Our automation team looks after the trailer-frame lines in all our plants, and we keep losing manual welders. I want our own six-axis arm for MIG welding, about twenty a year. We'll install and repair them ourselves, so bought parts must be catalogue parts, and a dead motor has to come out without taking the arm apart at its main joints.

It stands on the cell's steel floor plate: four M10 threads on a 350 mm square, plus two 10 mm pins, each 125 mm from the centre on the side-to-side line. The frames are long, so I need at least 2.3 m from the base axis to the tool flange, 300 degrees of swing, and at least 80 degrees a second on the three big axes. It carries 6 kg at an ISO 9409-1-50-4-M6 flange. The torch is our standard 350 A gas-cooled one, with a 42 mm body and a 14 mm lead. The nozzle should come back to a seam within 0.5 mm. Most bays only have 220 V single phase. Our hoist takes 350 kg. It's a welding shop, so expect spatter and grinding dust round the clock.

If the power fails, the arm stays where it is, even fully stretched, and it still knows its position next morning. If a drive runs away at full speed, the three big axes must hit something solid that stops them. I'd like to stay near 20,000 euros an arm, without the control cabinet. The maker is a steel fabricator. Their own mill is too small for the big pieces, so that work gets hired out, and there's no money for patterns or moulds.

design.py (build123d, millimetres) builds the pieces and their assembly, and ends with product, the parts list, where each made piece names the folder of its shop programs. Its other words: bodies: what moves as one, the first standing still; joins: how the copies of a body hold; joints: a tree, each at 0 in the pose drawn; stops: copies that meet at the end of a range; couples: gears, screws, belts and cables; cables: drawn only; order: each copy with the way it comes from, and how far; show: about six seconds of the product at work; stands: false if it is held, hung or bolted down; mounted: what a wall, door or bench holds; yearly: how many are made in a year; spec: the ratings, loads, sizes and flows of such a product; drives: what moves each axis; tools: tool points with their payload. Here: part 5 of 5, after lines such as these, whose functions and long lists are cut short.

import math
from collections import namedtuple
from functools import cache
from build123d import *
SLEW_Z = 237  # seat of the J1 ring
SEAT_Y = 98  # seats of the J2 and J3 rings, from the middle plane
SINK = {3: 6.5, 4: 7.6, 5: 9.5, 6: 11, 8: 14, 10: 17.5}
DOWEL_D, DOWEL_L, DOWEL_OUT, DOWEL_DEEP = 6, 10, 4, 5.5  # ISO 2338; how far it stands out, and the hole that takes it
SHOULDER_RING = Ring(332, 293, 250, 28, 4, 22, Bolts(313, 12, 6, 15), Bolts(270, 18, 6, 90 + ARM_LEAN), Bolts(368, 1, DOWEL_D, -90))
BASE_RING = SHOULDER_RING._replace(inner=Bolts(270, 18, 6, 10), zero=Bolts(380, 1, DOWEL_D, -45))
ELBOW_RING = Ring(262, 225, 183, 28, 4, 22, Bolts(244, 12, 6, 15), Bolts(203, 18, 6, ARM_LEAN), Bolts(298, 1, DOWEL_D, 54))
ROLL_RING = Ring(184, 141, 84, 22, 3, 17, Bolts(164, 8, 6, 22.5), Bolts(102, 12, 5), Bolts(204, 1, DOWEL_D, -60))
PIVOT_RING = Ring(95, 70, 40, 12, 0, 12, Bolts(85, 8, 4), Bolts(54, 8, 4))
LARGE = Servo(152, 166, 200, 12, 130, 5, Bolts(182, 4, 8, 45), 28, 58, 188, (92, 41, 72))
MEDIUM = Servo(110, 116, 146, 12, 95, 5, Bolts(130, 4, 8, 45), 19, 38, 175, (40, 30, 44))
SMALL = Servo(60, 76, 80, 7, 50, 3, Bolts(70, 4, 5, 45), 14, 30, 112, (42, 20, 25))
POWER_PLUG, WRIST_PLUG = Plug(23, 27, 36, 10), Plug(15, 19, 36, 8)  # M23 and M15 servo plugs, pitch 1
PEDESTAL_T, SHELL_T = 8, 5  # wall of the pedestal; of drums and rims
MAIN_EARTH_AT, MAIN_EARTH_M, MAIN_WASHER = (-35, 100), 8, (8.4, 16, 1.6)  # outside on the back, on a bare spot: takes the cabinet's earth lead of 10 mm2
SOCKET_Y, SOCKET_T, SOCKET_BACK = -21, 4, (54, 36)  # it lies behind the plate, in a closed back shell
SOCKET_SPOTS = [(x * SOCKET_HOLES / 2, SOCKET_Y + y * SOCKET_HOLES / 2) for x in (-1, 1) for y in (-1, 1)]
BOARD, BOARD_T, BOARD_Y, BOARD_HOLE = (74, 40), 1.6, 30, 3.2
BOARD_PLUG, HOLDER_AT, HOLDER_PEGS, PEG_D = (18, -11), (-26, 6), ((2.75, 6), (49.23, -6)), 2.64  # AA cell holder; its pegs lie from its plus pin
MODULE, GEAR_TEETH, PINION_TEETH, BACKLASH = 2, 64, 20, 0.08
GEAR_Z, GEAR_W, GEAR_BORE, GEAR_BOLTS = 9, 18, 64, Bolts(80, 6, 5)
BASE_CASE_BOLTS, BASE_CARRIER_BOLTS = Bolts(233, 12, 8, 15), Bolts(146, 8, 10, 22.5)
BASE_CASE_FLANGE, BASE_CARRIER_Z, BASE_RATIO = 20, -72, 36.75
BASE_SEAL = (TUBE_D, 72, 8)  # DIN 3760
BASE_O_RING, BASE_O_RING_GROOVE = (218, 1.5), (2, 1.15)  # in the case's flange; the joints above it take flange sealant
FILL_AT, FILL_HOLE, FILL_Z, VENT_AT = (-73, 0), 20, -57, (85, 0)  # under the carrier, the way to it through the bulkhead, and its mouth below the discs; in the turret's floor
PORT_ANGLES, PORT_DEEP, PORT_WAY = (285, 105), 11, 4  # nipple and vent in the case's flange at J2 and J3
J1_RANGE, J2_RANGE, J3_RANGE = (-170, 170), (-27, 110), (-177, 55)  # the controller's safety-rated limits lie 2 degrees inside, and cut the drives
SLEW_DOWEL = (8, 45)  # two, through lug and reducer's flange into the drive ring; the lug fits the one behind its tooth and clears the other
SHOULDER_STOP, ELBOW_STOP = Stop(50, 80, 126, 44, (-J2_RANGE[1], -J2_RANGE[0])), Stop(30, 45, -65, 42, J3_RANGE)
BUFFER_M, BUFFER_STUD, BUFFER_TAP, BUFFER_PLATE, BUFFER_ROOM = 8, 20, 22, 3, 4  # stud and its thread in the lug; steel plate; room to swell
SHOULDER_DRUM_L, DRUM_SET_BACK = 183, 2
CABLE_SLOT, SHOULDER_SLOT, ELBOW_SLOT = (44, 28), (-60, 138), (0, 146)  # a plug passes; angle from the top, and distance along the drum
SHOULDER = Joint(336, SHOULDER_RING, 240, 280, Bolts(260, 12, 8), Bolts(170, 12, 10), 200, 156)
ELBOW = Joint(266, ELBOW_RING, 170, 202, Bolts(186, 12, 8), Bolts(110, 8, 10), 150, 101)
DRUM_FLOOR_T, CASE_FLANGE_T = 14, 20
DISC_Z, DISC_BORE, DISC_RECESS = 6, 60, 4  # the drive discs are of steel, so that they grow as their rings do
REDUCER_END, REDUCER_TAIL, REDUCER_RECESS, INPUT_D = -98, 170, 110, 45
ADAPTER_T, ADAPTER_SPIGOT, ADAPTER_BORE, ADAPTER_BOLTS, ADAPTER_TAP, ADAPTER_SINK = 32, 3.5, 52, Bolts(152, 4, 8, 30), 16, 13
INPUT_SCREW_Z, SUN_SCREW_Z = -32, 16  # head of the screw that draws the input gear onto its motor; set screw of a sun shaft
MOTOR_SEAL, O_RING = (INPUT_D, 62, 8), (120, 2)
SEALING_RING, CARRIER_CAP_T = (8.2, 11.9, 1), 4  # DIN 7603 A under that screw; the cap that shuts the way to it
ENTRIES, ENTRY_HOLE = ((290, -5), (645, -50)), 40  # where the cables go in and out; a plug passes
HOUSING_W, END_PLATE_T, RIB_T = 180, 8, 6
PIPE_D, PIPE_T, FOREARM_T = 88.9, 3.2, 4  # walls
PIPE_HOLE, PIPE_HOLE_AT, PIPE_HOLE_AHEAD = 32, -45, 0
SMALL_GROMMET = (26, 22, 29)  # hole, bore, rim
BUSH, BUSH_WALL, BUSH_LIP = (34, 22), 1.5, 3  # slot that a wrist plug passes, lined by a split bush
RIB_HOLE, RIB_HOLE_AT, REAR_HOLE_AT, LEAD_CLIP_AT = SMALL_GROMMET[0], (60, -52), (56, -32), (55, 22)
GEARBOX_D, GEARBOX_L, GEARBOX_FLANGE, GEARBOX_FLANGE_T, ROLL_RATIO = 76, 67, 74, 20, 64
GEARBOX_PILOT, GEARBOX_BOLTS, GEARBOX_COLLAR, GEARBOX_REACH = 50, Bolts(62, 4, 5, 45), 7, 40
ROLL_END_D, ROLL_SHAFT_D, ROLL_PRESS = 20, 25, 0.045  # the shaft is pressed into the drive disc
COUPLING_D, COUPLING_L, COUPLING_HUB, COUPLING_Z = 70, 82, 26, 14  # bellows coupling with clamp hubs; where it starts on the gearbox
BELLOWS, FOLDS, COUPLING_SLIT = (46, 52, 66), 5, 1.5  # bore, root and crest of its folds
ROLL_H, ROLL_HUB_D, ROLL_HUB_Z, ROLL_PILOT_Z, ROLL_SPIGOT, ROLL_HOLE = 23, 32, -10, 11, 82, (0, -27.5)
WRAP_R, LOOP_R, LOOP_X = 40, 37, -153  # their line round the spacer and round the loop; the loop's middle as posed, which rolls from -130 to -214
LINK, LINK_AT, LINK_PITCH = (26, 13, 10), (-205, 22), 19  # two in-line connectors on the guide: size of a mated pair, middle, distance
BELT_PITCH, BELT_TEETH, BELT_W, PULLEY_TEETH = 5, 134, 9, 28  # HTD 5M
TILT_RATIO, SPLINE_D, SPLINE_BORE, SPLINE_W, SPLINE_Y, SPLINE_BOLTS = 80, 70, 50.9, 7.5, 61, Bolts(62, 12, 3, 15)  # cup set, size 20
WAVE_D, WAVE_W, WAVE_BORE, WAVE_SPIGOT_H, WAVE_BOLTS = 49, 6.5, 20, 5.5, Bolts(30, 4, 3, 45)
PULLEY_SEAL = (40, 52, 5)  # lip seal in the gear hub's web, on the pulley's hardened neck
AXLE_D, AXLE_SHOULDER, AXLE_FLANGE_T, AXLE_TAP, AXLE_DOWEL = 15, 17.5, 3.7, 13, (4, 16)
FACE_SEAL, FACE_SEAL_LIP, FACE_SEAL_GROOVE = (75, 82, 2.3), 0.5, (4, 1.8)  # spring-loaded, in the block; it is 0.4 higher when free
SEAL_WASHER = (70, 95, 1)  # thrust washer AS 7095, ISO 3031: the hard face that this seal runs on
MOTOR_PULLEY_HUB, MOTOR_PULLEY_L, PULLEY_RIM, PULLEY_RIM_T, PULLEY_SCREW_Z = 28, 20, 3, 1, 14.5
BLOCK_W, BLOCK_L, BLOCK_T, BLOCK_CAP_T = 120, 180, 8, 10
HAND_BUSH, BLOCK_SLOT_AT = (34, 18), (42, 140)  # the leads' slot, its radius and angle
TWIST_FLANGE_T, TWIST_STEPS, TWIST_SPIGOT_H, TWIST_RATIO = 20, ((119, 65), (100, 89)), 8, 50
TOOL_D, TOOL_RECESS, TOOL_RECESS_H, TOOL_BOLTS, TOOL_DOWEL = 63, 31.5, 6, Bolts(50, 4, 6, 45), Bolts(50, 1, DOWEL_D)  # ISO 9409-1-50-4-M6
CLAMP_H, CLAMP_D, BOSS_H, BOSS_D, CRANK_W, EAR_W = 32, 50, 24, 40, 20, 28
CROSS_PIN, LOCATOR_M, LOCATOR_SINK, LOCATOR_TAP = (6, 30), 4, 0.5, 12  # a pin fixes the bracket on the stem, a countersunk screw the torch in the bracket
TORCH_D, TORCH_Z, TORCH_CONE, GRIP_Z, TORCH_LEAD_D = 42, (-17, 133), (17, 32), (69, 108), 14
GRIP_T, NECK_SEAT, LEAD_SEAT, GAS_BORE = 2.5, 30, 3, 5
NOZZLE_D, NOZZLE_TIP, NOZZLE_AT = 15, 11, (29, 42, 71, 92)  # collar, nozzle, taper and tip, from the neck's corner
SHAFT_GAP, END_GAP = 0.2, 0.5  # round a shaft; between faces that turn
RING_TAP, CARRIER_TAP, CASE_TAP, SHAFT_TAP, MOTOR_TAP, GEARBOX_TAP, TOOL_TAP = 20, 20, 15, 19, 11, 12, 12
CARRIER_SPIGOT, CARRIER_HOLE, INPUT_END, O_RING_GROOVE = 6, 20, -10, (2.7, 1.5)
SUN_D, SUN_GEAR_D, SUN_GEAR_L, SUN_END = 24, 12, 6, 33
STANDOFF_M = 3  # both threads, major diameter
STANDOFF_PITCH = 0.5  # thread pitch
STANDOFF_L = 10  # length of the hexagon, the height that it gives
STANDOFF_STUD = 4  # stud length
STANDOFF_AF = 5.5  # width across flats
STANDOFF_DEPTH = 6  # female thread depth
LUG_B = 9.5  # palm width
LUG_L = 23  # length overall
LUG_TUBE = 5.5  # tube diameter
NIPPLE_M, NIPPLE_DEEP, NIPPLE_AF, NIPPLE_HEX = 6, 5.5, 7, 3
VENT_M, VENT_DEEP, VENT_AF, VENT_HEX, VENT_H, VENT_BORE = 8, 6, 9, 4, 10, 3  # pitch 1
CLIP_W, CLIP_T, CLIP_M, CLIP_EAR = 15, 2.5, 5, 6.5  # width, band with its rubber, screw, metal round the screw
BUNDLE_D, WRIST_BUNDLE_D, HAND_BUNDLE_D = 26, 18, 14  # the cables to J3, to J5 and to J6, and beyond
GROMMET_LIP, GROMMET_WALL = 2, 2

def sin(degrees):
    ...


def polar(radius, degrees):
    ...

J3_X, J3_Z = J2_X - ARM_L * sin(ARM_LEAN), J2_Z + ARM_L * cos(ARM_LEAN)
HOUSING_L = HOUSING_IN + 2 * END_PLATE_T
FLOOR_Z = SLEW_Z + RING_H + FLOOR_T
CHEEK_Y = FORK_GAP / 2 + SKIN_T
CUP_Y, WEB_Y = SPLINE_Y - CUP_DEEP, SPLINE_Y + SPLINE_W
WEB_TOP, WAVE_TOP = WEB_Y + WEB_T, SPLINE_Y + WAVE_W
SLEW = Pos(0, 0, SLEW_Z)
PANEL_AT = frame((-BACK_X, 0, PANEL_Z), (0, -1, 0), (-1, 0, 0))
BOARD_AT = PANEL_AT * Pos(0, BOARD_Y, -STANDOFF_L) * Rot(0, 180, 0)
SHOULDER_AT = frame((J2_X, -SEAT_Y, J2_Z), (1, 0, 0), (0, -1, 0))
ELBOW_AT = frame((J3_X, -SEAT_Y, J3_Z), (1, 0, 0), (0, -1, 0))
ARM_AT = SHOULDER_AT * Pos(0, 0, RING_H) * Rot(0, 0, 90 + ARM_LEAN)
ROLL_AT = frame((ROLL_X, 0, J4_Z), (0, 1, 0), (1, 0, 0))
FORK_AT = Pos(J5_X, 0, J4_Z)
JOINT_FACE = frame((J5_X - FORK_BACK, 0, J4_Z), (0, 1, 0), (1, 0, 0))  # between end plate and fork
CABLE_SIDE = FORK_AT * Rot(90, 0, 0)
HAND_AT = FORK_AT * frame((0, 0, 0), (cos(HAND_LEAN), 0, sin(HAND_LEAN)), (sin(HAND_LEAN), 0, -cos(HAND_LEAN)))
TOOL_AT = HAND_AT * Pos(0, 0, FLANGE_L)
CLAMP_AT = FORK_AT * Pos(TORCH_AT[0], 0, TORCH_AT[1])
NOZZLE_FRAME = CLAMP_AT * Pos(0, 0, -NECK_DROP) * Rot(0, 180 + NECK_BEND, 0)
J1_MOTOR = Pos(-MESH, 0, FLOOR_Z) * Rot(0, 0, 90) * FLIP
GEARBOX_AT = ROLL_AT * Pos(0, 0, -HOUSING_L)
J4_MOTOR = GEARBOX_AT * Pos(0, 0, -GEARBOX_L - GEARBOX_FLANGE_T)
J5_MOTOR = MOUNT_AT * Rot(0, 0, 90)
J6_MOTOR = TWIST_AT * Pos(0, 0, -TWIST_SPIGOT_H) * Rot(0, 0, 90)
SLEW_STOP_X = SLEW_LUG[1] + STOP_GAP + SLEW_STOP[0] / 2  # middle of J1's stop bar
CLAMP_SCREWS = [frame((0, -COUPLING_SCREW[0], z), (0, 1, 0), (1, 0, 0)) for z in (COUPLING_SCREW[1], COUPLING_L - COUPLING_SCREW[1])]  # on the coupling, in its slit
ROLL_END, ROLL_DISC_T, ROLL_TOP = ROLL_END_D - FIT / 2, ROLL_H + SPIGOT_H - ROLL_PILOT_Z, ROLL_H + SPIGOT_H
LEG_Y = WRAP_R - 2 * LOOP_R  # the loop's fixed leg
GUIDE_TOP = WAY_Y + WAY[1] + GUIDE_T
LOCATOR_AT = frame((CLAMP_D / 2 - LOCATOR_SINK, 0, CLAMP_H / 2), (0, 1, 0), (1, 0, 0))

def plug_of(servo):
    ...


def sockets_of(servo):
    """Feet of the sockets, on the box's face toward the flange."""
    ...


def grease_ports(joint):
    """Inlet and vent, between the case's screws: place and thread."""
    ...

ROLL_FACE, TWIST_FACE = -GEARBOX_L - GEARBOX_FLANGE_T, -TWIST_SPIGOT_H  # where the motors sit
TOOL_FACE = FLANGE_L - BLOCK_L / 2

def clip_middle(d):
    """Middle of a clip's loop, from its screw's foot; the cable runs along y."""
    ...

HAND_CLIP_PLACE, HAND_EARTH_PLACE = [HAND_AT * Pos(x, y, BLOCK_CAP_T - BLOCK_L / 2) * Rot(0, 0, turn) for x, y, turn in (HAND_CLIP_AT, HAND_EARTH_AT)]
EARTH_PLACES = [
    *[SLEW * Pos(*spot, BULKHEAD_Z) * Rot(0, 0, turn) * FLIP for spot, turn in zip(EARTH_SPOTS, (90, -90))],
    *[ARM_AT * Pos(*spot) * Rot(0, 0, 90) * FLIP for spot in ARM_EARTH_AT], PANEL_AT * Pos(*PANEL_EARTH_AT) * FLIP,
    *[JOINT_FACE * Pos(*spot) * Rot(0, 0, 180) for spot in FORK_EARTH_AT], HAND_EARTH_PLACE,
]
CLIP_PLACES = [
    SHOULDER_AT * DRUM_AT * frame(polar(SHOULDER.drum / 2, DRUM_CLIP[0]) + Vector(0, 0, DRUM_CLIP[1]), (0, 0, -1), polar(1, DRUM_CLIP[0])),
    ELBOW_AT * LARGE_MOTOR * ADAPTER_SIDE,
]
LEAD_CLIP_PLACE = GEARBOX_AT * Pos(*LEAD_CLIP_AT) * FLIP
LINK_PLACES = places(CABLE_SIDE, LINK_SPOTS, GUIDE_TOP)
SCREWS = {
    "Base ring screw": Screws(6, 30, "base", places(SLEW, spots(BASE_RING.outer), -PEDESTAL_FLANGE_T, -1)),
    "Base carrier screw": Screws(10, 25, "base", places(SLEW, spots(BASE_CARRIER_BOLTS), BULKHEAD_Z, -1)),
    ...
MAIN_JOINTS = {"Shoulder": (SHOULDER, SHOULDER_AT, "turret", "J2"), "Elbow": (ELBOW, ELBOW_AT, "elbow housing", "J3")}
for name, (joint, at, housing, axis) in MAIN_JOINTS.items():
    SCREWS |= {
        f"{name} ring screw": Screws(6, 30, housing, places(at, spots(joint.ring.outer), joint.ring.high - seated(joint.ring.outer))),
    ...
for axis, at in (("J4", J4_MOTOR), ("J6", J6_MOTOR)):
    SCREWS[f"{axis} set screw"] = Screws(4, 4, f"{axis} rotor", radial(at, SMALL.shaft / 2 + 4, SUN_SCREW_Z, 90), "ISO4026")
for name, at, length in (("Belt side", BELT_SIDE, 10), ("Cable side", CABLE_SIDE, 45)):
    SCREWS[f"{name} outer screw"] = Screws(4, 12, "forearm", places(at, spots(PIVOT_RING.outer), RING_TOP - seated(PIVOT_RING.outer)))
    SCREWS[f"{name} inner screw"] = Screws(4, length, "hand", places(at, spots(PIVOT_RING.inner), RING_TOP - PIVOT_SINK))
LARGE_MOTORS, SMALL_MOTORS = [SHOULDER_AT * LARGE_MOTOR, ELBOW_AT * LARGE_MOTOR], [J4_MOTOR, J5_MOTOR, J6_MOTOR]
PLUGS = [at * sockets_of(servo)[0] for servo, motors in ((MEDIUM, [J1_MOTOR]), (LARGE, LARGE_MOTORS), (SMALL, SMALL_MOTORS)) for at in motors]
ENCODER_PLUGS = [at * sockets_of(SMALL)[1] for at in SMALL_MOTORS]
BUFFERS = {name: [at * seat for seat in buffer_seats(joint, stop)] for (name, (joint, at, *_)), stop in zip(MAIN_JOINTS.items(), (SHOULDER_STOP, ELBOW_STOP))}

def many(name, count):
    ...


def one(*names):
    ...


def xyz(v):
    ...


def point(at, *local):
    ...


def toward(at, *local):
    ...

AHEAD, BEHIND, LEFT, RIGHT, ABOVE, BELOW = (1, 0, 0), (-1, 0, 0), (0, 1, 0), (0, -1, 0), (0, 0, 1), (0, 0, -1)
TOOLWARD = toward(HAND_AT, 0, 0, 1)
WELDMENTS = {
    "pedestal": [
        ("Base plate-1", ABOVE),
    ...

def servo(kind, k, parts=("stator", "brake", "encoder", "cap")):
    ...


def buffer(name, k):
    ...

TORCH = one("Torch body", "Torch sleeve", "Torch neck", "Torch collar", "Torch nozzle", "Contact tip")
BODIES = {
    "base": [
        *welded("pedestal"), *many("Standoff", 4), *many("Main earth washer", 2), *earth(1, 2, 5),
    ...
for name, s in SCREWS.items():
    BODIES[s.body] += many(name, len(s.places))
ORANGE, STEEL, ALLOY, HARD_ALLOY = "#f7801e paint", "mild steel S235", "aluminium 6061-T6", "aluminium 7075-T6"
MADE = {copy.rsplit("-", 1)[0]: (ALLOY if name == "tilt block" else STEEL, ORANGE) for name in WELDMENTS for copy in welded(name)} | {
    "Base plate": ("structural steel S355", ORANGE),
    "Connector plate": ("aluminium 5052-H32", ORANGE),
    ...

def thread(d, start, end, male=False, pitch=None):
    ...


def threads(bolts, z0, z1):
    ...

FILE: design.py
def unit(sold_as, material, parts):
    """The pieces of one bought unit, each with its grams, finish and threads."""
    return {
        name: {"bought": sold_as, "material": material, "grams": grams, "finish": finish} | ({"threads": sum(holes, [])} if holes else {})
        for name, (grams, finish, *holes) in parts.items()
    }


def ring_unit(name, ring, grams, outer=(), inner=None):
    inner = [threads(ring.inner, ring.top, ring.low)] if inner is None else inner
    parts = {f"{name} outer ring": (grams[0], "steel", *outer), f"{name} inner ring": (grams[1], "steel", *inner)}
    return unit(f"crossed roller bearing {ring.bore} x {ring.od} x {ring.high}, sealed, with mounting holes", "bearing steel 100Cr6", parts)


def servo_unit(kind, size, rating, brake, grams, case, cap, *shaft_end):
    plug = plug_of(size)
    shares = {
        "stator": (0.62, case), "rotor": (0.24, "steel", *shaft_end), "brake": (0.09, "zinc steel"), "encoder": (0.01, "black plastic"),
        "cap": (0.04, cap, *[thread(plug.m, socket.position, point(socket, 0, 0, plug.on), True, 1) for socket in sockets_of(size)]),
    }
    parts = {f"{kind} servo {part}": (round(grams * share), *rest) for part, (share, *rest) in shares.items()}
    return unit(f"AC servo motor 220 V {rating}, with PTC thermal protector, 24 V holding brake {brake} N m and absolute encoder", "steel", parts)


def port(spot, m, z):
    return thread(m, (*spot, z), (*spot, z + PORT_DEEP), pitch=1)


def reducer_unit(name, joint, size, grams):
    ports = [port(spot, m, -DRUM_FLOOR_T - CASE_FLANGE_T) for spot, m in grease_ports(joint)]
    return unit(f"cycloidal reducer size {size}, component type, with output seal and grease ports, {joint.ratio}:1", "steel", {
        f"{name} reducer case": (grams[0], "blackened steel", threads(ADAPTER_BOLTS, REDUCER_END, REDUCER_END + CASE_TAP), *ports),
        f"{name} reducer carrier": (grams[1], "steel", threads(joint.carrier, DISC_Z, DISC_Z - CARRIER_TAP)),
        f"{name} reducer input": (grams[2], "steel"),
    })


def gearbox_unit(name, sold_as, face, case, output):
    return unit(sold_as, "steel", {
        f"{name} case": (*case, threads(SMALL.bolts, face, face + MOTOR_TAP)),
        f"{name} output": output,
        f"{name} input": (70, "steel", thread(4, (0, SUN_D / 2, SUN_SCREW_Z), (0, SMALL.shaft / 2, SUN_SCREW_Z))),
    })


def single(name, sold_as, material, *details):
    return unit(sold_as, material, {name: details})


def buffer_unit(name, stop, grams):
    sold_as = f"stop buffer {stop.d} x {stop.length}, polyurethane 95 Shore A, bonded to a steel plate with stud M{BUFFER_M} x {BUFFER_STUD}"
    return {
        f"{name} buffer": rubber(sold_as, "polyurethane rubber") | {"finish": "#d9771e rubber"},
        **single(f"{name} buffer plate", sold_as, "zinc steel", grams, "zinc steel", thread(BUFFER_M, (0, 0, 0), (0, 0, -BUFFER_STUD), True)),
    }


def rubber(sold_as, material="rubber NBR"):
    return {"bought": sold_as, "material": material, "finish": "black rubber", "flexible": True}


def grommet(size, wall):
    return rubber(f"cable grommet for hole {size[0]}, bore {size[1]}, wall {wall}")


BOUGHT = {
    **ring_unit("Base", BASE_RING, (4000, 2300), [threads(BASE_RING.outer, 0, RING_TAP)], []),
    **ring_unit("Shoulder", SHOULDER_RING, (4000, 2300)),
    **ring_unit("Elbow", ELBOW_RING, (2900, 1800)),
    **ring_unit("Roll", ROLL_RING, (1800, 1100), inner=[]),
    **ring_unit("Pivot", PIVOT_RING, (280, 220), inner=[]),
    **servo_unit("Base", MEDIUM, "1.2 kW 6 N m, to 3000 rpm, frame 110, oil seal on its shaft", 8, 8500, "dark grey paint", "light grey paint"),
    **servo_unit("Main", LARGE, "2.3 kW 15 N m at 13.6 A, to 3000 rpm, frame 150", 25, 15000, "#6e6e6e paint", "#e0e0e0 paint", thread(8, (0, 0, LARGE.reach), (0, 0, LARGE.reach - SHAFT_TAP))),
    **servo_unit("Wrist", SMALL, "400 W 1.27 N m, to 6000 rpm, frame 60", 1.3, 1500, "#a0a0a0 paint", "#a0a0a0 paint"),
    **unit(f"hollow cycloidal reducer size 100, component type, with output seal, grease port and dowel holes, {BASE_RATIO}:1", "steel", {
        "Base reducer case": (6500, "blackened steel"),
        "Base reducer carrier": (11500, "steel", threads(BASE_CARRIER_BOLTS, BASE_CARRIER_Z, BASE_CARRIER_Z + CARRIER_TAP), port(FILL_AT, NIPPLE_M, BASE_CARRIER_Z)),
        "Base reducer input": (1200, "steel", threads(GEAR_BOLTS, GEAR_Z, END_GAP)),
    }),
    **reducer_unit("Shoulder", SHOULDER, 160, (8000, 11000, 1000)),
    **reducer_unit("Elbow", ELBOW, 60, (4700, 5300, 1000)),
    **gearbox_unit("Roll gearbox", f"precision planetary gearbox size 80, backlash 3 arcmin, plain shaft, {ROLL_RATIO}:1", ROLL_FACE, (1500, "#444444 paint", threads(GEARBOX_BOLTS, 0, -GEARBOX_TAP)), (900, "steel")),
    **unit(f"strain wave reducer, cup component set 20, {TILT_RATIO} to 1, 34 N m, with hollow tapped wave generator, tapped spline and dowel holes", "alloy steel", {
        "Tilt circular spline": (110, "steel", threads(SPLINE_BOLTS, WEB_Y, SPLINE_Y)), "Tilt flexspline": (45, "bright steel"),
        "Tilt wave generator": (84, "bright steel", threads(WAVE_BOLTS, WAVE_TOP, SPLINE_Y)),
    }),
    **gearbox_unit(
        "Twist gearhead", f"precision planetary gearbox size 120, backlash 3 arcmin, with output flange ISO 9409-1-50-4-M6, {TWIST_RATIO}:1", TWIST_FACE,
        (5400, "#151515 paint"), (2300, "steel", threads(TOOL_BOLTS, TOOL_FACE, TOOL_FACE - TOOL_TAP)),
    ),
    **unit("MIG machine torch 350 A, gas cooled, with insulated body and strain relief", "brass", {
        "Torch body": (700, "chrome", thread(LOCATOR_M, (TORCH_D / 2, 0, CLAMP_H / 2), point(LOCATOR_AT, 0, 0, -LOCATOR_TAP))),
        "Torch sleeve": (25, "black plastic"), "Torch neck": (170, "#5a5a5a paint"),
        "Torch collar": (5, "chrome"), "Torch nozzle": (25, "brass"), "Contact tip": (15, "copper"),
    }),
    **single(
        "Motor pulley", f"timing pulley HTD {PULLEY_TEETH}-5M, flanged, bore {SMALL.shaft} with keyway", "aluminium", 55, "aluminium",
        thread(4, (0, MOTOR_PULLEY_HUB / 2, PULLEY_SCREW_Z), (0, SMALL.shaft / 2, PULLEY_SCREW_Z)),
    ),
    **single(
        "Roll coupling", f"metal bellows coupling {COUPLING_D} x {COUPLING_L} with clamp hubs, bores {ROLL_END_D} H7, 100 N m, free of backlash", "aluminium, stainless steel", 620, "aluminium",
        *[thread(8, point(at, 0, 0, -COUPLING_SLIT / 2), point(at, 0, 0, -24)) for at in CLAMP_SCREWS],
    ),
    **single(
        "Robot socket", "circular flange socket, MIL-DTL-5015 shell 36, 52 poles (12 of 30 A, 40 of 13 A), 500 V, keyed, with closed back shell and cable clamp", "aluminium", 260, "dark grey paint",
        *[thread(4, (x, y - SOCKET_Y, 0), (x, y - SOCKET_Y, -SOCKET_T)) for x, y in SOCKET_SPOTS],
    ),
    **single("Power plug", "M23 hybrid servo plug, keyed, 630 V 30 A", "zinc", 80, "nickel", thread(POWER_PLUG.m, (0, 0, 0), (0, 0, POWER_PLUG.on), pitch=1)),
    **single("Wrist plug", "M15 servo power plug, keyed, 4 poles 630 V 14 A and 5 poles 63 V", "zinc", 30, "nickel", thread(WRIST_PLUG.m, (0, 0, 0), (0, 0, WRIST_PLUG.on), pitch=1)),
    **single("Encoder plug", "M15 servo signal plug, keyed, 12 poles 63 V", "zinc", 30, "nickel", thread(WRIST_PLUG.m, (0, 0, 0), (0, 0, WRIST_PLUG.on), pitch=1)),
    **single("Grease nipple", "grease nipple M6, DIN 71412 A, straight", "zinc steel", 3.1, "zinc steel", thread(NIPPLE_M, (0, 0, -NIPPLE_DEEP), (0, 0, 0), True)),
    **single("Vent plug", "gearbox vent plug M8x1 with relief valve, opens at 0.2 bar", "brass", 6, "brass", thread(VENT_M, (0, 0, 0), (0, 0, -VENT_DEEP), True, 1)),
    **single("Power link", "in-line crimp connector, plug and socket, latching, 6 poles 600 V 8 A", "PA6", 5, "black plastic"),
    **single("Encoder link", "in-line crimp connector, plug and socket, latching, 8 poles, gold contacts", "PA6", 5, "black plastic"),
    **single("Slew dowel", "hardened dowel pin {} m6 x {} with extraction thread, steel, ISO 8735".format(*SLEW_DOWEL), "hardened steel, 60 HRC", 17, "ground steel"),
    **single("Seal washer", "thrust washer AS {} x {} x {}, hardened and polished".format(*SEAL_WASHER), "hardened steel, 60 HRC", 25, "bright steel"),
    **single("Tilt seal", "spring-energised rotary face seal, carbon-filled PTFE, for a groove of {1} outside and a height of {2}".format(*FACE_SEAL), "PTFE", 4, "black plastic"),
    **buffer_unit("Shoulder", SHOULDER_STOP, 54),
    **buffer_unit("Elbow", ELBOW_STOP, 24),
    **single("Cross pin", "hardened dowel pin {} m6 x {} with extraction thread, steel, ISO 8735".format(*CROSS_PIN), "hardened steel, 60 HRC", 6.5, "ground steel"),
    **single("Hole plug", f"flush blanking plug for hole {SINK[ROLL_RING.outer.m]}", "rubber EPDM", 0.2, "#f7801e plastic"),
    **single(
        "Standoff", f"male-female hexagon standoff M3 x {STANDOFF_L} + {STANDOFF_STUD}, {STANDOFF_AF} across flats, brass", "brass", 2.2, "brass",
        thread(STANDOFF_M, (0, 0, -1.5 * STANDOFF_PITCH), (0, 0, -STANDOFF_STUD), True), thread(STANDOFF_M, (0, 0, STANDOFF_L), (0, 0, STANDOFF_L - STANDOFF_DEPTH)),
    ),
    **single("Earth terminal", "bare ring terminal 6 mm2, M5", "copper, tinned", 2.2, "tin"),
    **single("Earth washer", "toothed lock washer DIN6798 A 5.3", "spring steel", 0.2, "zinc steel"),
    **single("Cable clip", f"rubber-lined cable clamp DIN3016 {BUNDLE_D} x {CLIP_W}", "steel", 16, "black rubber"),
    **single("Lead clip", f"rubber-lined cable clamp DIN3016 {TORCH_LEAD_D} x {CLIP_W}", "steel", 11, "black rubber"),
    **single("Hand clip", f"rubber-lined cable clamp DIN3016 {HAND_BUNDLE_D} x {CLIP_W}", "steel", 11, "black rubber"),
    **single("Fork clip", f"rubber-lined cable clamp DIN3016 {HAND_BUNDLE_D} x {CLIP_W}", "steel", 11, "black rubber"),
    **single("Entry clamp", f"split cable entry bush with strain relief clamp, insert 1 x 13 + 3 x 8 + 3 x 6, for hole {ENTRY_HOLE}", "PA6", 35, "black plastic"),
    **single("Wrist clamp", f"split cable entry bush with strain relief clamp, insert 2 x 8 + 2 x 6 + 1 x 5, for hole {ENTRY_HOLE}", "PA6", 38, "black plastic"),
    **single("Sealing ring", "sealing ring DIN7603 A 8 x 12 x 1", "copper", 0.5, "copper"),
    "Tilt belt": rubber(f"timing belt {BELT_PITCH * BELT_TEETH}-5M-{BELT_W}, HTD, with glass cord", "rubber CR"),
    "Pulley seal": rubber("rotary shaft seal {} x {} x {}, type A, fkm".format(*PULLEY_SEAL), "rubber FKM"),
    "Tube seal": rubber("rotary shaft seal {} x {} x {}, type A, nbr".format(*BASE_SEAL)),
    "Input seal": rubber("rotary shaft seal {} x {} x {}, type A, nbr".format(*MOTOR_SEAL)),
    "Carrier cap": rubber(f"end cap seal {CARRIER_HOLE} x {CARRIER_CAP_T}, nbr"),
    **{f"{name} grommet": rubber("oval cable grommet for slot {} x {}, wall {}".format(*CABLE_SLOT, SHELL_T)) for name in MAIN_JOINTS},
    "Tube grommet": grommet((PIPE_HOLE, PIPE_HOLE - 2 * GROMMET_WALL), PIPE_T),
    **{f"{name} grommet": rubber("split cable bush for slot {} x {}, wall {}".format(*size, wall)) for name, size, wall in (("Disc", BUSH, ROLL_DISC_T), ("Hand", HAND_BUSH, BLOCK_T))},
    "Rib grommet": grommet(SMALL_GROMMET, RIB_T),
    "Rear grommet": grommet(SMALL_GROMMET, END_PLATE_T),
    **{f"{name} O-ring": {"bought": "ORING {}x{}".format(*ring)} for name, ring in (("Adapter", O_RING), ("Base", BASE_O_RING))},
    **{f"Pulley bearing {race} ring": {"bought": "BEARING 6802"} for race in ("inner", "outer")},
    "Motor plate washer": {"bought": "ISO7089 M5"},
    "Main earth washer": {"bought": f"ISO7089 M{MAIN_EARTH_M}", "finish": "stainless steel"},
    "Axle dowel": {"bought": "ISO2338 {}x{}".format(*AXLE_DOWEL)},
    "Dowel": {"bought": f"ISO2338 {DOWEL_D}x{DOWEL_L}"},
    **{name: {"bought": f"{s.standard} M{s.m}x{s.length}", "finish": "stainless steel" if " side " in name else "blackened steel"} for name, s in SCREWS.items()},
}
for name in ("Cover screw", "Cable cover screw", "Pivot cap screw"):
    BOUGHT[name]["finish"] = ORANGE
BOUGHT["Main earth screw"]["finish"] = "stainless steel"

POWER_D, WRIST_D, SIGNAL_D, EARTH_D, BEND_R, LOOP_OFF = 13, 8, 6, 5, 55, 68


def on(body, *points, at=Location()):
    return [(body, point(at, *p)) for p in points]


def legs_of(corners):
    return [b - a for (_, a), (_, b) in zip(corners, corners[1:])]


def beside(corners, across):
    """A way that runs beside a bundle's middle line, starting off it by across."""
    ways, across, out = [leg.normalized() for leg in legs_of(corners)], Vector(across), []
    for (body, p), before, after in zip(corners, ways[:1] + ways, ways + ways[-1:]):
        mitre = (before + after).normalized()
        out.append((body, p + across - before * (across.dot(mitre) / before.dot(mitre))))
        across -= mitre * (2 * across.dot(mitre))
    return out


def cable(d, corners, finish="dark grey rubber"):
    """A cable that rounds each corner as widely as its neighbours let it."""
    legs = legs_of(corners)
    turns = [0, *[math.tan(math.radians(a.get_angle(b)) / 2) for a, b in zip(legs, legs[1:])], 0]
    through = [[corners[0][0], xyz(corners[0][1]), xyz(legs[0].normalized())]]
    for k, (body, p) in enumerate(corners[1:-1], 1):
        radius = min(BEND_R, *[0.95 * legs[n].length / (turns[n] + turns[n + 1] + 1e-6) for n in (k - 1, k)])
        for leg, side in ((legs[k - 1], -1), (legs[k], 1))[:2 if turns[k] > 0.02 else 1]:
            through.append([body, xyz(p + leg.normalized() * (side * radius * turns[k])), xyz(leg.normalized())])
    return {"d": d, "finish": finish, "through": through + [[corners[-1][0], xyz(corners[-1][1]), xyz(legs[-1].normalized())]]}


def draped(d, points, finish):
    ways = [leg.normalized() for leg in legs_of(points)]
    return {"d": d, "finish": finish, "through": [[body, xyz(p), xyz((a + b).normalized())] for (body, p), a, b in zip(points, ways[:1] + ways, ways + ways[-1:])]}


def into_plug(body, place, straight):
    """The last, straight run to a plug."""
    return on(body, (0, 0, POWER_PLUG.length + straight), (0, 0, POWER_PLUG.length), at=place)


def strands(corners, packing):
    """The cables of a bundle, from its middle line and their places in it."""
    across = Plane((0, 0, 0), z_dir=legs_of(corners)[0])
    return {name: beside(corners, across.from_local_coords(spot)) for name, spot in packing.items()}


def through_clip(body, place, d, before, after):
    return on(body, *[clip_middle(d) + Vector(0, y, 0) for y in (before, after)], at=place)


def along_arm(*points):
    return on("upper arm", *[(x, y, -LOOP_OFF) for x, y in points], at=ARM_AT)


def out_of_lug(body, place, straight):
    return on(body, *[(LUG_L - LUG_B / 2 + x, 0, LUG_TUBE / 2) for x in (0, straight)], at=place)


def into_lug(body, place, straight):
    return out_of_lug(body, place, straight)[::-1]


def out_of_drum(aside):
    y = DRUM_SET_BACK + ELBOW_SLOT[1] - SEAT_Y + aside
    return on("elbow housing", (92, 53, 90), (0, y, 95), at=Pos(J3_X, 0, J3_Z))


def coil(body, radius, angles, z, pitch):
    """Corners round the roll axis, from level z on."""
    return on(body, *[polar(radius, angle) + Vector(0, 0, z + k * pitch) for k, angle in enumerate(angles)], at=ROLL_AT)

# How the cables lie in each bundle: J for power, E for encoder
IN_TRUNK = {"J3": (6.3, 0), "J4": (0.6, -8.8), "J5": (0.6, 8.8), "J6": (-8.8, 1), "E4": (-6.3, -7.5), "E5": (-6.3, 7.5), "E6": (-2.8, -2.7), "earth": (-2.3, 3)}
IN_TUBE = {name: (x + 8, y) for name, (x, y) in IN_TRUNK.items()} | {"J1": (-12.5, -7), "J2": (-12.5, 7)}
IN_FOREARM = {"J5": (4.9, 0), "J6": (-3.6, -3.3), "E5": (1, 5.8), "E6": (-4.6, 3.6), "earth": (2.3, -6)}
IN_WRIST = {"J6": (-3, 0), "E6": (3.9, -1.1), "earth": (2.1, 4)}
SOCKET_REAR, TUBE_MOUTH = point(PANEL_AT, 0, SOCKET_Y, -SOCKET_BACK[1]), FLOOR_Z + 30
# A turn in the pedestal takes J1's twist, and lets the connector plate come out for a change of cell.
TURN = strands([
    *on("turret", (0, 0, TUBE_MOUTH)), *on("base", (0, 0, 50), (0, -135, 50), (135, -70, 45), (110, 95, 45), (-30, 120, 50), (-55, 0, SOCKET_REAR.Z), SOCKET_REAR),
], {name: (-x, y) for name, (x, y) in IN_TUBE.items()})
TRUNK = strands([
    *on("base", (8, 0, 50)), *on("turret", (8, 0, TUBE_MOUTH), (30, 0, 390), (35, 0, 560)),
    *through_clip("turret", CLIP_PLACES[0], BUNDLE_D, -110, 86), *along_arm((460, -50), (445, 115), (300, 135), ENTRIES[0]),  # a loop of 770 for J2
    *on("upper arm", *[(*entry, 62) for entry in ENTRIES], at=ARM_AT),
    *along_arm(ENTRIES[1], (545, 25), (580, 160), (720, 135)), *through_clip("elbow housing", CLIP_PLACES[1], BUNDLE_D, -110, 35),  # a loop of 700 for J3
], IN_TRUNK)
TO_TURRET = {name: way[:0:-1] for name, way in TURN.items()}
TO_ELBOW = {name: TO_TURRET[name] + way[1:] for name, way in TRUNK.items()}
TO_J4 = strands([
    *out_of_drum(7), *on("elbow housing", (*RIB_HOLE_AT, HOUSING_L / 2), (*RIB_HOLE_AT, 72), (*REAR_HOLE_AT, 28), (*REAR_HOLE_AT, -40), (66, 42, -106), at=GEARBOX_AT),
], {"J4": (0, 3), "E4": (0, -4)})
# Most of a turn round the roll shaft takes J4's twist; it draws on a second turn in the forearm's tube.
FOREARM = strands([
    *out_of_drum(-8), *on("elbow housing", (41, -58, -HOUSING_L / 2), (26, -18, -HOUSING_L / 2), at=ROLL_AT),
    *coil("elbow housing", 31, (30, 75, 120), -122, 19), *coil("forearm", 31, (165, 210), -65, 19), *on("forearm", *[(*ROLL_HOLE, z) for z in (-22, 70)], at=ROLL_AT),
    *coil("forearm", 31, range(-30, 271, 60), 120, 50), *on("forearm", (0, 0, -70), (0, 0, 43), at=JOINT_FACE),
], IN_FOREARM)
# The hand's leads: from the connectors, back through the clip, round the rolling loop and the spacer, down into the block and through its clip.
WRIST_Y, LINKS_Y, FIRST_WRAP = CHEEK_Y + clip_middle(HAND_BUNDLE_D).Z, GUIDE_TOP + HAND_BUNDLE_D / 2 + 1, 67.5
WRIST = strands([
    *on("forearm", (-150, LINK_AT[1], LINKS_Y), (-69, LINK_AT[1], LINKS_Y), *[(x, y, WRIST_Y) for x, y in ((-69, LEG_Y), (LOOP_X - LOOP_R, LEG_Y), (LOOP_X - LOOP_R, WRAP_R))], at=CABLE_SIDE),
    *on("hand", *[polar(WRAP_R / sin(FIRST_WRAP), FIRST_WRAP - 45 * k) + Vector(0, 0, WRIST_Y) for k in range(3)], (24, -37, WRIST_Y), (-9, -43, 77), at=CABLE_SIDE),
    *on("hand", (-42, 30, 13), at=HAND_AT), *through_clip("hand", HAND_CLIP_PLACE, HAND_BUNDLE_D, 45, -52),
    *on("hand", (36, -11, -67), (-44, -15, -67), at=HAND_AT),  # a lap under the cap lets J6 come out with its plugs on
], IN_WRIST)
TO_J5 = strands(on("forearm", (-365, 0, 0), (-372, 92, -29), (-372, 92, 33), (-363, 30, 32), at=FORK_AT), {"J5": (-3, 1.8), "E5": (3.9, -2.3)})  # likewise for J5
TORCH_LEAD = [
    *on("tool", (0, 0, TORCH_Z[1] - LEAD_SEAT), (0, 0, TORCH_Z[1] + 50), at=CLAMP_AT),
    *on("forearm", (1337, -5, 1593), (1318, -8, 1706), (1270, -3, 1803), (1171, 3, 1841), (1041, 12, 1821), (905, 16, 1765), (744, 28, 1698), (530, 60, 1672)),
    *on("elbow housing", (330, 50, 1690), (172, 28, 1739), (39, 14, 1786), (-88, 16, 1803), (-186, 32, 1783), (-228, 62, 1730), (-234, 71, 1660)),
    *through_clip("elbow housing", LEAD_CLIP_PLACE, TORCH_LEAD_D, -20, 20),
    *on("base", (-251, 41, 1205), (-260, 22, 999), (-269, 12, 770), (-287, 12, 539), (-322, 10, 332), (-380, 18, 181), (-459, 53, 89), (-561, 116, 40), (-667, 178, 33)),
]


def wrist_cables(kind, d, plugs, straight, link, riser):
    """To the servos of J4 and J5, to J6's link, and on from there. That lead runs down a corner of the tilt block, and turns back into its plug."""
    j4, j5, j6 = [f"{kind}{axis}" for axis in (4, 5, 6)]
    ends = [into_plug(body, place, run) for body, place, run in zip(("elbow housing", "forearm", "hand"), plugs, straight)]
    turn = (HAND_AT.inverse() * Pos(ends[2][0][1])).position.Z
    into_link, out_of_link = [on("forearm", *[(x, 0, LINK[2] / 2) for x in run], at=link) for run in ((-110, -LINK[0] / 2), (LINK[0] / 2, LINK[0]))]
    return [
        cable(d, [*TO_ELBOW[j4], *TO_J4[j4], *ends[0]]),
        cable(d, [*TO_ELBOW[j5], *FOREARM[j5], *TO_J5[j5][1:], *ends[1]]),
        cable(d, [*TO_ELBOW[j6], *FOREARM[j6], *into_link]),
        cable(d, [*out_of_link, *WRIST[j6][:-1], *on("hand", (*riser, -64), (*riser, turn), at=HAND_AT), *ends[2]]),
    ]


CABLES = [
    cable(POWER_D, [*TO_TURRET["J1"], *on("turret", (*IN_TUBE["J1"], FLOOR_Z + 15)), *into_plug("turret", PLUGS[0], 30)]),
    cable(POWER_D, [*TO_TURRET["J2"], *on("turret", (*IN_TUBE["J2"], TUBE_MOUTH), (5, 44, 400), (5, 44, 596)), *into_plug("turret", PLUGS[1], 68)]),
    cable(POWER_D, [*TO_ELBOW["J3"], *on("elbow housing", (J3_X + 94, 69, J3_Z + 74)), *into_plug("elbow housing", PLUGS[2], 44)]),
    *wrist_cables("J", WRIST_D, PLUGS[3:], (27, 40, 39), LINK_PLACES[0], (-36, -47)),
    *wrist_cables("E", SIGNAL_D, ENCODER_PLUGS, (40, 23, 34), LINK_PLACES[1], (-48, -48)),
    cable(3, [*on("base", (*BOARD_PLUG, BOARD_T + 7), (*BOARD_PLUG, 52), at=BOARD_AT), *on("base", *[SOCKET_REAR + Vector(x, 10, 18) for x in (26, 0)])], "red rubber"),
    *[cable(EARTH_D, way, "green rubber") for way in (
        [*out_of_lug("base", EARTH_PLACES[4], 20), *on("base", (-100, -30, 135), (-45, -45, 115), (-75, -110, 115)), *into_lug("base", EARTH_PLACES[1], 42)],  # slack for the plate
        [
            *out_of_lug("base", EARTH_PLACES[0], 65), *on("base", (40, 135, 120)), *TO_TURRET["earth"][2:], *TRUNK["earth"][1:8],
            *on("upper arm", (225, 90, -40), at=ARM_AT), *into_lug("upper arm", EARTH_PLACES[2], 30),
        ],
        [
            *out_of_lug("upper arm", EARTH_PLACES[3], 20), *on("upper arm", (540, 30, -45), at=ARM_AT), *TRUNK["earth"][-4:], *FOREARM["earth"],
            *on("forearm", (-42, -31, 40), at=JOINT_FACE), *into_lug("forearm", EARTH_PLACES[5], 24),
        ],
        [
            *out_of_lug("forearm", EARTH_PLACES[6], 25), *on("forearm", (-365, 31, 52), (-350, 24, 100), (-175, 24, 100), at=CABLE_SIDE), *WRIST["earth"][:-2],
            *into_lug("hand", EARTH_PLACES[7], 27),
        ],
    )],
    draped(TORCH_LEAD_D, TORCH_LEAD, "#3a3a3a rubber"),
]


# ---- Order of assembly
def put(copies, way, travel=450):
    return {"put": [copies] if isinstance(copies, str) else copies, "from": xyz(way), "travel": travel}


def group(name, *steps):
    return {"group": name, "steps": list(steps)}


def tighten(name, travel=None):
    s = SCREWS[name]
    return put(many(name, len(s.places)), toward(s.places[0], 0, 0, 1), travel or s.length + 5)


def weld_up(name):
    return group(name, *[put(copy, way) for copy, way, *_ in WELDMENTS[name]])


def whole_servo(kind, k):
    return servo(kind, k, ("stator", "rotor", "brake", "encoder", "cap"))


def rings(name, k=1):
    return [f"{name} outer ring-{k}", f"{name} inner ring-{k}"]


def fit(copy, place, travel=20):
    """Along the z of its place."""
    return put(copy, toward(place, 0, 0, 1), travel)


def buffers(name):
    return [put(buffer(name, k), toward(place, 0, 0, 1), BUFFER_STUD + 5) for k, place in enumerate(BUFFERS[name], 1)]


def earthed(screw, *numbers):
    return [*[fit(f"Earth {part}-{k}", EARTH_PLACES[k - 1]) for part in ("terminal", "washer") for k in numbers], tighten(screw)]


def main_joint(name, k, dowel):
    """Ring and drive disc from the arm's side; reducer, adapter and motor from the other. In service the motor is drawn out with its input gear."""
    return [
        put(one(*[f"{name} reducer {part}" for part in ("case", "carrier", "input")]), LEFT), tighten(f"{name} case screw"),
        put([f"Grease nipple-{k + 1}", f"Vent plug-{k + 1}"], LEFT, 15),
        put(rings(name), RIGHT, 60), put(f"{name} drive disc-1", RIGHT, 60), tighten(f"{name} carrier screw"), tighten(f"{name} ring screw"), put(f"Dowel-{dowel}", RIGHT, 20),
        put(f"Adapter O-ring-{k}", LEFT), put(f"Motor adapter-{k}", LEFT), tighten(f"{name} adapter screw"), put(f"Input seal-{k}", LEFT),
        put(whole_servo("Main", k), LEFT), tighten(f"J{k + 1} motor screw"), plug_in(f"Power plug-{k + 1}", k + 1),
        put(f"Sealing ring-{k}", RIGHT, 70), tighten(f"{name} input screw", 120), put(f"Carrier cap-{k}", RIGHT, 30),
        put(f"{name} grommet-1", ABOVE, 20),
    ]


def gearhead(name):
    return one(f"{name} case", f"{name} output", f"{name} input")


def plug_in(copy, axis):
    return put(copy, toward(PLUGS[axis - 1], 0, 0, 1), 15)


def wrist_motor(axis, way):
    k, set_screw = axis - 3, f"J{axis} set screw"
    return [put(whole_servo("Wrist", k), way, 60), tighten(f"J{axis} motor screw"), *([tighten(set_screw, 70)] if set_screw in SCREWS else [])]


def wrist_plugs(axis):
    return [plug_in(f"{kind} plug-{axis - 3}", axis) for kind in ("Wrist", "Encoder")]


def round_the_tube(name, travel):
    """Upper and lower half of a circle round the forearm, each brought in from its own side."""
    copies, half = many(name, ROLL_RING.outer.n), ROLL_RING.outer.n // 2
    return [{"put": some, "path": [[travel, 0, 0], [0, 0, side * ROLL_RING.od]]} for some, side in ((copies[:half], 1), (copies[half:], -1))]


def pivot(side, k, way):
    return [put(rings("Pivot", k), way, 40), tighten(f"{side} side outer screw"), tighten(f"{side} side inner screw")]


# The harness and the hand's own leads are finished and tested on the bench. The harness is drawn in from the pedestal, plugs first, and ends in the fork.
# The hand's leads go out through the block's slot, the open hub and the guide, with their small connectors first.
ORDER = [
    *[weld_up(name) for name in WELDMENTS],
    # J1 is built under the turret, and the pedestal is screwed on from inside.
    group(
        "base reducer", put(one("Base reducer case", "Base reducer carrier", "Base reducer input"), ABOVE), put("Tube seal-1", BELOW, 20), put("Grease nipple-1", BELOW, 15),
        put("Centre gear-1", ABOVE, 30), tighten("Centre gear screw"), put("Base O-ring-1", ABOVE, 40),
    ),
    group("foot", put("@pedestal", ABOVE), {"put": ["Slew stop-1"], "path": [[0, 0, -66], [-SLEW_STOP_X, 0, 0], [0, 0, -SLEW_Z]]}, tighten("Slew stop screw")),
    group(
        "column", put("@turret", ABOVE), put(many("Dowel", 2), BELOW, 20), put("Slew drive ring-1", BELOW, 60), put(rings("Base"), BELOW, 60), tighten("Turret screw"),
        put("@base reducer", BELOW, 150), put("Slew lug-1", BELOW, 60), put(many("Slew dowel", 2), BELOW, 60), tighten("Base case screw"),
        put("@foot", BELOW), tighten("Base carrier screw"), tighten("Base ring screw"),
        {"put": many("Earth terminal", 2), "path": [[0, 0, -40], [-120, 0, 0]]}, put(many("Earth washer", 2), BELOW), tighten("Earth screw"),
    ),
    put("@column", ABOVE), put("Cable tube-1", ABOVE, 600), put("Vent plug-1", ABOVE, 15),
    group("J1 drive", put(whole_servo("Base", 1), ABOVE), put("Pinion-1", BELOW, 50), tighten("Pinion set screw"), plug_in("Power plug-1", 1)),
    put("@J1 drive", ABOVE), tighten("J1 motor screw"),
    # Shoulder, upper arm and elbow
    *main_joint("Shoulder", 1, 3),
    put("@upper arm", RIGHT, 100), tighten("Shoulder hub screw"), *buffers("Shoulder"), *buffers("Elbow"), put("Cable clip-1", ABOVE, 40), tighten("Turret clip screw"),
    put(many("Entry clamp", 2), LEFT, 20), tighten("Entry screw"), *earthed("Arm earth screw", 3, 4),
    group(
        "elbow", put("@elbow housing", ABOVE), put(one("Rib grommet", "Rear grommet"), BEHIND, 20), put("Tube grommet-1", LEFT, 60),
        *main_joint("Elbow", 2, 4), put("Cable clip-2", LEFT, 200), tighten("Elbow clip screw"),
        put(gearhead("Roll gearbox"), BEHIND, 60), tighten("Gearbox screw"), *wrist_motor(4, BEHIND), *wrist_plugs(4), put("Lead clip-1", BEHIND, 30), tighten("Lead clip screw"),
    ),
    put("@elbow", LEFT, 100), tighten("Elbow hub screw"),
    # The forearm takes its drive shaft and ring from behind, and goes into the elbow with them.
    group(
        "roll line", put("Roll drive disc-1", AHEAD), put("Roll shaft-1", BEHIND, 60), put("Disc grommet-1", BEHIND, 30), put("Dowel-5", AHEAD, 20),
        put("Roll coupling-1", BEHIND, 40), fit("Coupling screw-2", SCREWS["Coupling screw"].places[1], 50),
    ),
    group(
        "roll", put("@forearm", AHEAD), put("@roll line", BEHIND, 60), put(rings("Roll"), BEHIND, 350), tighten("Forearm screw"),
        put("Wrist clamp-1", AHEAD, 30), tighten("Wrist clamp screw"), *earthed("Fork earth screw", 6, 7),
    ),
    put("@roll", AHEAD, 320), *round_the_tube("Roll ring screw", 45), *round_the_tube("Hole plug", 10), fit("Coupling screw-1", SCREWS["Coupling screw"].places[0], 70),
    put(["Dowel-6", "Dowel-7"], AHEAD, 20), put("@fork", AHEAD, 60), tighten("Fork screw"),
    # Wrist. The gear goes in through its hub, packed with strain wave grease.
    put("Tilt circular spline-1", RIGHT, 30), tighten("Spline screw", 50), put("Seal washer-1", RIGHT, 20), put("Hub liner-1", LEFT, 30),
    group(
        "hand", put("@tilt block", TOOLWARD), put("Hand grommet-1", RIGHT, 20), put("Tilt seal-1", LEFT, 10), put(many("Axle dowel", 2), LEFT, 40),
        *[{"put": [copy], "path": [xyz(toward(HAND_AT, *move)) for move in ((0, 0, 10), (*aside, 0), (0, 0, BLOCK_L))]} for copy, aside in (("Earth terminal-8", (15, 8)), ("Hand clip-1", (0, -25)))],
        tighten("Hand clip screw", 200), put("Earth washer-8", TOOLWARD, 200), tighten("Hand earth screw", 200),
    ),
    put("@hand", AHEAD, 200), put("Pivot spacer-1", RIGHT, 80), put("Pivot shim-1", RIGHT, 40), *pivot("Cable", 2, RIGHT),
    {"put": ["Cable guide-1"], "path": [[-50, 0, 0], [0, 0, LOOP_R - WRAP_R], [0, -60, 0]]}, tighten("Guide screw", 60), put("Fork clip-1", RIGHT, 60), tighten("Fork clip screw", 60),
    put(one("Power link", "Encoder link"), RIGHT, 40),
    put("Tilt flexspline-1", LEFT, 90), put("Tilt axle-1", LEFT, 90), tighten("Axle screw", 90), put("Tilt wave generator-1", LEFT, 70), put("Pulley seal-1", LEFT, 60),
    group("tilt input", put("Tilt pulley-1", LEFT), *[put([f"Pulley bearing {race} ring-{k}" for race in ("outer", "inner")], RIGHT, 20) for k in (2, 1)]),
    put("@tilt input", LEFT, 70), tighten("Generator screw", 60),
    # Motor and belt go in through one side, and the plugs through the other. The plate is drawn back until a span sounds 75 Hz.
    group("J5 drive", put("Tilt motor plate-1", LEFT), *wrist_motor(5, RIGHT), put("Motor pulley-1", LEFT, 40), tighten("Pulley set screw")),
    put("@J5 drive", LEFT, 200), {"put": ["Tilt belt-1"], "in_place": "threaded"}, put(many("Motor plate washer", 4), LEFT, 60), tighten("Motor plate screw", 70),
    put("Pivot cap-1", LEFT, 40), tighten("Pivot cap screw", 45), *pivot("Belt", 1, LEFT), put("Belt cover-1", LEFT, 20), tighten("Cover screw"),
    *[{"put": [plug], "path": [[0, 15, 0], [-35, 0, 0], [0, -150, 0]]} for plug in ("Wrist plug-2", "Encoder plug-2")], put("Cable cover-1", RIGHT, 20), tighten("Cable cover screw"),
    # J6 is plugged in outside the block; the spare length of its leads lies back under the cap as it goes in. Then the torch.
    group("J6 drive", put(gearhead("Twist gearhead"), TOOLWARD), *wrist_motor(6, -TOOLWARD), *wrist_plugs(6)),
    put("@J6 drive", TOOLWARD, 150), tighten("Twist screw"),
    put("Dowel-8", TOOLWARD, 20), put("Tool stem-1", TOOLWARD, 20), tighten("Stem screw"), put("Tool cone-1", TOOLWARD, 150), tighten("Cone set screw"),
    put("Torch bracket-1", TOOLWARD, 40), put("Cross pin-1", LEFT, 45), put(TORCH, BELOW, 170), tighten("Locating screw"), tighten("Pinch screw"),
    # The connector plate closes the pedestal.
    group(
        "panel", put("Connector plate-1", BEHIND), put("Robot socket-1", AHEAD, 50), tighten("Socket screw"), *earthed("Panel earth screw", 5),
        put(many("Standoff", 4), AHEAD, 20), put("Battery board-1", AHEAD, 20), tighten("Board screw"),
    ),
    put("@panel", BEHIND, 60), tighten("Panel screw"), *[put(washer, BEHIND, 20) for washer in many("Main earth washer", 2)], tighten("Main earth screw"),
]
STOPS = [
    *[("J1", end, "Slew lug-1", "Slew stop-1") for end in J1_RANGE],
    *[("J2", end, copy, "Shoulder stop-1") for end, copy in zip(J2_RANGE[::-1], many("Shoulder buffer", 2))],
    *[("J3", end, copy, "Elbow stop-1") for end, copy in zip(J3_RANGE, many("Elbow buffer", 2))],
]
DOWEL_SEATS = one("Slew drive ring", "Slew drive ring", "Shoulder drive disc", "Elbow drive disc", "Roll drive disc", "Fork frame", "Fork frame", "Twist gearhead output")


def hinge(name, on_body, moves, at, axis, limits=None):
    return {"name": name, "type": "hinge", "on": on_body, "moves": moves, "at": xyz(at.position), "axis": xyz(axis)} | ({"range": list(limits)} if limits else {})


def geared(follows, drive, ratio, *between):
    return {"follows": follows, "drive": drive, "ratio": ratio, "between": one(*between), "unit": True}


def drive(axis, kind, k, rated, peak, speed):
    return {"joint": axis, "by": servo(kind, k, ("stator", "rotor")), "rated": rated, "peak": peak, "speed": speed, "brake": True}


def pose(angles, seconds, steady=False):
    return {"move": {f"J{k}": angle for k, angle in enumerate(angles, 1)}, "seconds": seconds, "steady": steady}


SEAM = [(-28, 31, -3, 17, -24, -39), (-19, 25, 3, 12, -26, -27), (-9, 21, 7, 6, -27, -12), (2, 20, 8, -1, -28, 3)]
LIFTED = (20, 22, -1, -26, -2, 80)
ROUND_PIPE = [(29, 35, -8, -22, 11, 127), (28, 28, 0, -29, -7, 89), (25, 23, 5, -17, -24, 38), (20, 24, 4, 14, -25, -31), (18, 30, -2, 28, -9, -83), (18, 37, -10, 24, 9, -121)]


product = {
    "name": "Six-axis welding robot",
    "yearly": 20,
    "pieces": {name: {"folder": name.lower().replace(" ", "_"), "material": material, "finish": finish} for name, (material, finish) in MADE.items()} | BOUGHT,
    "bodies": BODIES,
    "joins": [
        *[[copy, other, "weld"] for steps in WELDMENTS.values() for copy, _, *others in steps for other in others],
        ["Cable tube-1", "Turret floor-1", "press"], ["Tube seal-1", "Base reducer carrier-1", "press"],
        *[[f"Input seal-{k}", f"Motor adapter-{k}", "press"] for k in (1, 2)],
        *[[f"Carrier cap-{k}", f"{name} reducer carrier-1", "press"] for k, name in enumerate(MAIN_JOINTS, 1)],
        *[[dowel, seat, "press"] for dowel, seat in zip(many("Dowel", 8), DOWEL_SEATS)],
        ["Roll shaft-1", "Roll drive disc-1", "press"], ["Disc grommet-1", "Roll drive disc-1", "press"], ["Hand grommet-1", "Tilt tube-1", "press"],
        *[[plug, "Forearm flange-1", "press"] for plug in many("Hole plug", ROLL_RING.outer.n)],
        *[[dowel, "Tilt boss-1", "press"] for dowel in many("Axle dowel", 2)], ["Cross pin-1", "Tool stem-1", "press"],
        *[[race, "Tilt pulley-1", "press"] for race in many("Pulley bearing outer ring", 2)],
        *[[dowel, "Base reducer case-1", "press"] for dowel in many("Slew dowel", 2)],
        ["Pulley seal-1", "Gear hub-1", "press"], ["Seal washer-1", "Gear hub-1", "glue"], ["Hub liner-1", "Pivot hub-1", "glue"],
        *[[*buffer(name, k), "glue"] for name in MAIN_JOINTS for k in (1, 2)],  # bonded as bought
        *[[link, "Cable guide-1", "snap"] for link in one("Power link", "Encoder link")],
        *[["Roll coupling-1", shaft, "clamp"] for shaft in one("Roll gearbox output", "Roll shaft")],
        ["Torch bracket-1", "Tool stem-1", "clamp"], ["Torch bracket-1", "Torch body-1", "clamp"],
    ],
    "joints": [
        hinge("J1", "base", "turret", SLEW, ABOVE, J1_RANGE),
        hinge("J2", "turret", "upper arm", SHOULDER_AT, LEFT, J2_RANGE),
        hinge("J3", "upper arm", "elbow housing", ELBOW_AT, LEFT, J3_RANGE),
        hinge("J4", "elbow housing", "forearm", ROLL_AT, AHEAD, (-190, 190)),
        hinge("J5", "forearm", "hand", FORK_AT, LEFT, (-175, 65)),
        hinge("J6", "hand", "tool", TOOL_AT, TOOLWARD, (-190, 190)),
        hinge("centre gear", "turret", "centre gear", SLEW, ABOVE),
        hinge("J1 rotor", "turret", "J1 rotor", J1_MOTOR, ABOVE),
        hinge("J2 rotor", "turret", "J2 rotor", LARGE_MOTORS[0], LEFT),
        hinge("J3 rotor", "elbow housing", "J3 rotor", LARGE_MOTORS[1], LEFT),
        hinge("J4 rotor", "elbow housing", "J4 rotor", J4_MOTOR, AHEAD),
        hinge("tilt input", "forearm", "tilt input", FORK_AT, LEFT),
        hinge("J5 rotor", "forearm", "J5 rotor", J5_MOTOR, LEFT),
        hinge("J6 rotor", "hand", "J6 rotor", J6_MOTOR, TOOLWARD),
    ],
    "stops": [{"joint": axis, "at": end, "between": pair} for axis, end, *pair in STOPS],
    "couples": [
        geared("centre gear", "J1", -BASE_RATIO, "Base reducer input", "Base reducer carrier"),
        {"follows": "J1 rotor", "drive": "centre gear", "ratio": -GEAR_TEETH / PINION_TEETH, "between": one("Pinion", "Centre gear")},
        geared("J2 rotor", "J2", SHOULDER.ratio, "Shoulder reducer input", "Shoulder reducer carrier"),
        geared("J3 rotor", "J3", -ELBOW.ratio, "Elbow reducer input", "Elbow reducer carrier"),
        geared("J4 rotor", "J4", ROLL_RATIO, "Roll gearbox input", "Roll gearbox output"),
        geared("tilt input", "J5", -TILT_RATIO, "Tilt wave generator", "Tilt flexspline"),
        {"follows": "J5 rotor", "drive": "tilt input", "between": one("Motor pulley", "Tilt pulley"), "belt": "Tilt belt-1"},
        geared("J6 rotor", "J6", TWIST_RATIO, "Twist gearhead input", "Twist gearhead output"),
    ],
    # Torques are the motor's times ratio and efficiency, or the reducer's limit where that is lower. J2 gives its rated torque up to 65 degrees a second.
    "drives": [
        drive("J1", "Base", 1, 530, 1590, 90), drive("J2", "Main", 1, 1600, 3900, 90), drive("J3", "Main", 2, 630, 1590, 110),
        drive("J4", "Wrist", 1, 50, 100, 430), drive("J5", "Wrist", 2, 34, 74, 430), drive("J6", "Wrist", 3, 50, 150, 630),
    ],
    "tools": [{"on": "Twist gearhead output-1", "at": xyz(TOOL_AT.position), "payload_kg": 6}],
    # Rails, all from the cabinet through the 52-pole socket, which has 12 poles of 30 A and 36 of 13 A in use:
    #   220 V three-phase PWM, one servo drive to a motor, limited to what its reducer bears: J1 6 A (18 A peak), J2 11.6 A (28.4 A), J3 7.1 A (17.9 A),
    #   J4 1.9 A (3.8 A), J5 1.5 A (3 A), J6 2.4 A (7.3 A); a drive that reaches its limit, as when the torch strikes something, stops all six;
    #   24 V 4 A for the brakes, one relay output each; 10 V 0.1 A to each encoder over its data pair, from its drive.
    # The cabinet's protective earth, 10 mm2, lands on the M8 screw outside the pedestal. No bonding lead passes the socket.
    # Cables 1 to 3 reach the servos of J1 to J3. Each is a shielded hybrid: three phases and earth of 2.5 mm2, the brake pair, the encoder pair,
    # which also reports the winding's thermistor to its drive, and the battery pair.
    # Cables 4 to 6 carry phases and earth of 0.5 mm2 and the brake pair to J4, J5 and the power link, and cable 7 from there to J6.
    # Cables 8 to 10 carry the encoder and battery pairs to J4, J5 and the encoder link, and cable 11 from there to J6.
    # Cable 12 feeds the battery pairs from the board, 3.6 V 0.2 mA, while the cabinet is off.
    # Cables 13 to 16, of 6 mm2 with a ring terminal at each end, bond the connector plate and the upper arm to the pedestal, the forearm to the upper arm
    # and the hand to the forearm; turret and elbow are earthed by the motors that they carry.
    # Cable 17 is the torch lead: 350 A, wire and gas from the feeder. The cabinet's two-channel stop button cuts the drives' torque and the brake rail.
    "cables": CABLES,
    "order": ORDER,
    "show": [
        pose(SEAM[0], 0.9), *[pose(p, 0.5, True) for p in SEAM[1:]], pose(LIFTED, 0.6),
        pose(ROUND_PIPE[0], 0.4), *[pose(p, 0.4, True) for p in ROUND_PIPE[1:]], pose([0] * 6, 1),
    ],
    "spec": {
        "grams": 280000, "volts": 220, "loads": [{"on": "Torch bracket-1", "newtons": 60, "way": list(BELOW)}],
        "flows": [{"of": "argon", "bar": 1, "in": xyz(point(CLAMP_AT, 0, 0, TORCH_Z[1] - 10)), "out": xyz(point(NOZZLE_FRAME, 4.2, 0, NOZZLE_AT[2])), "bore": 1.2}],
    },
    "stands": False,
    "mounted": ["Base plate-1"],
}
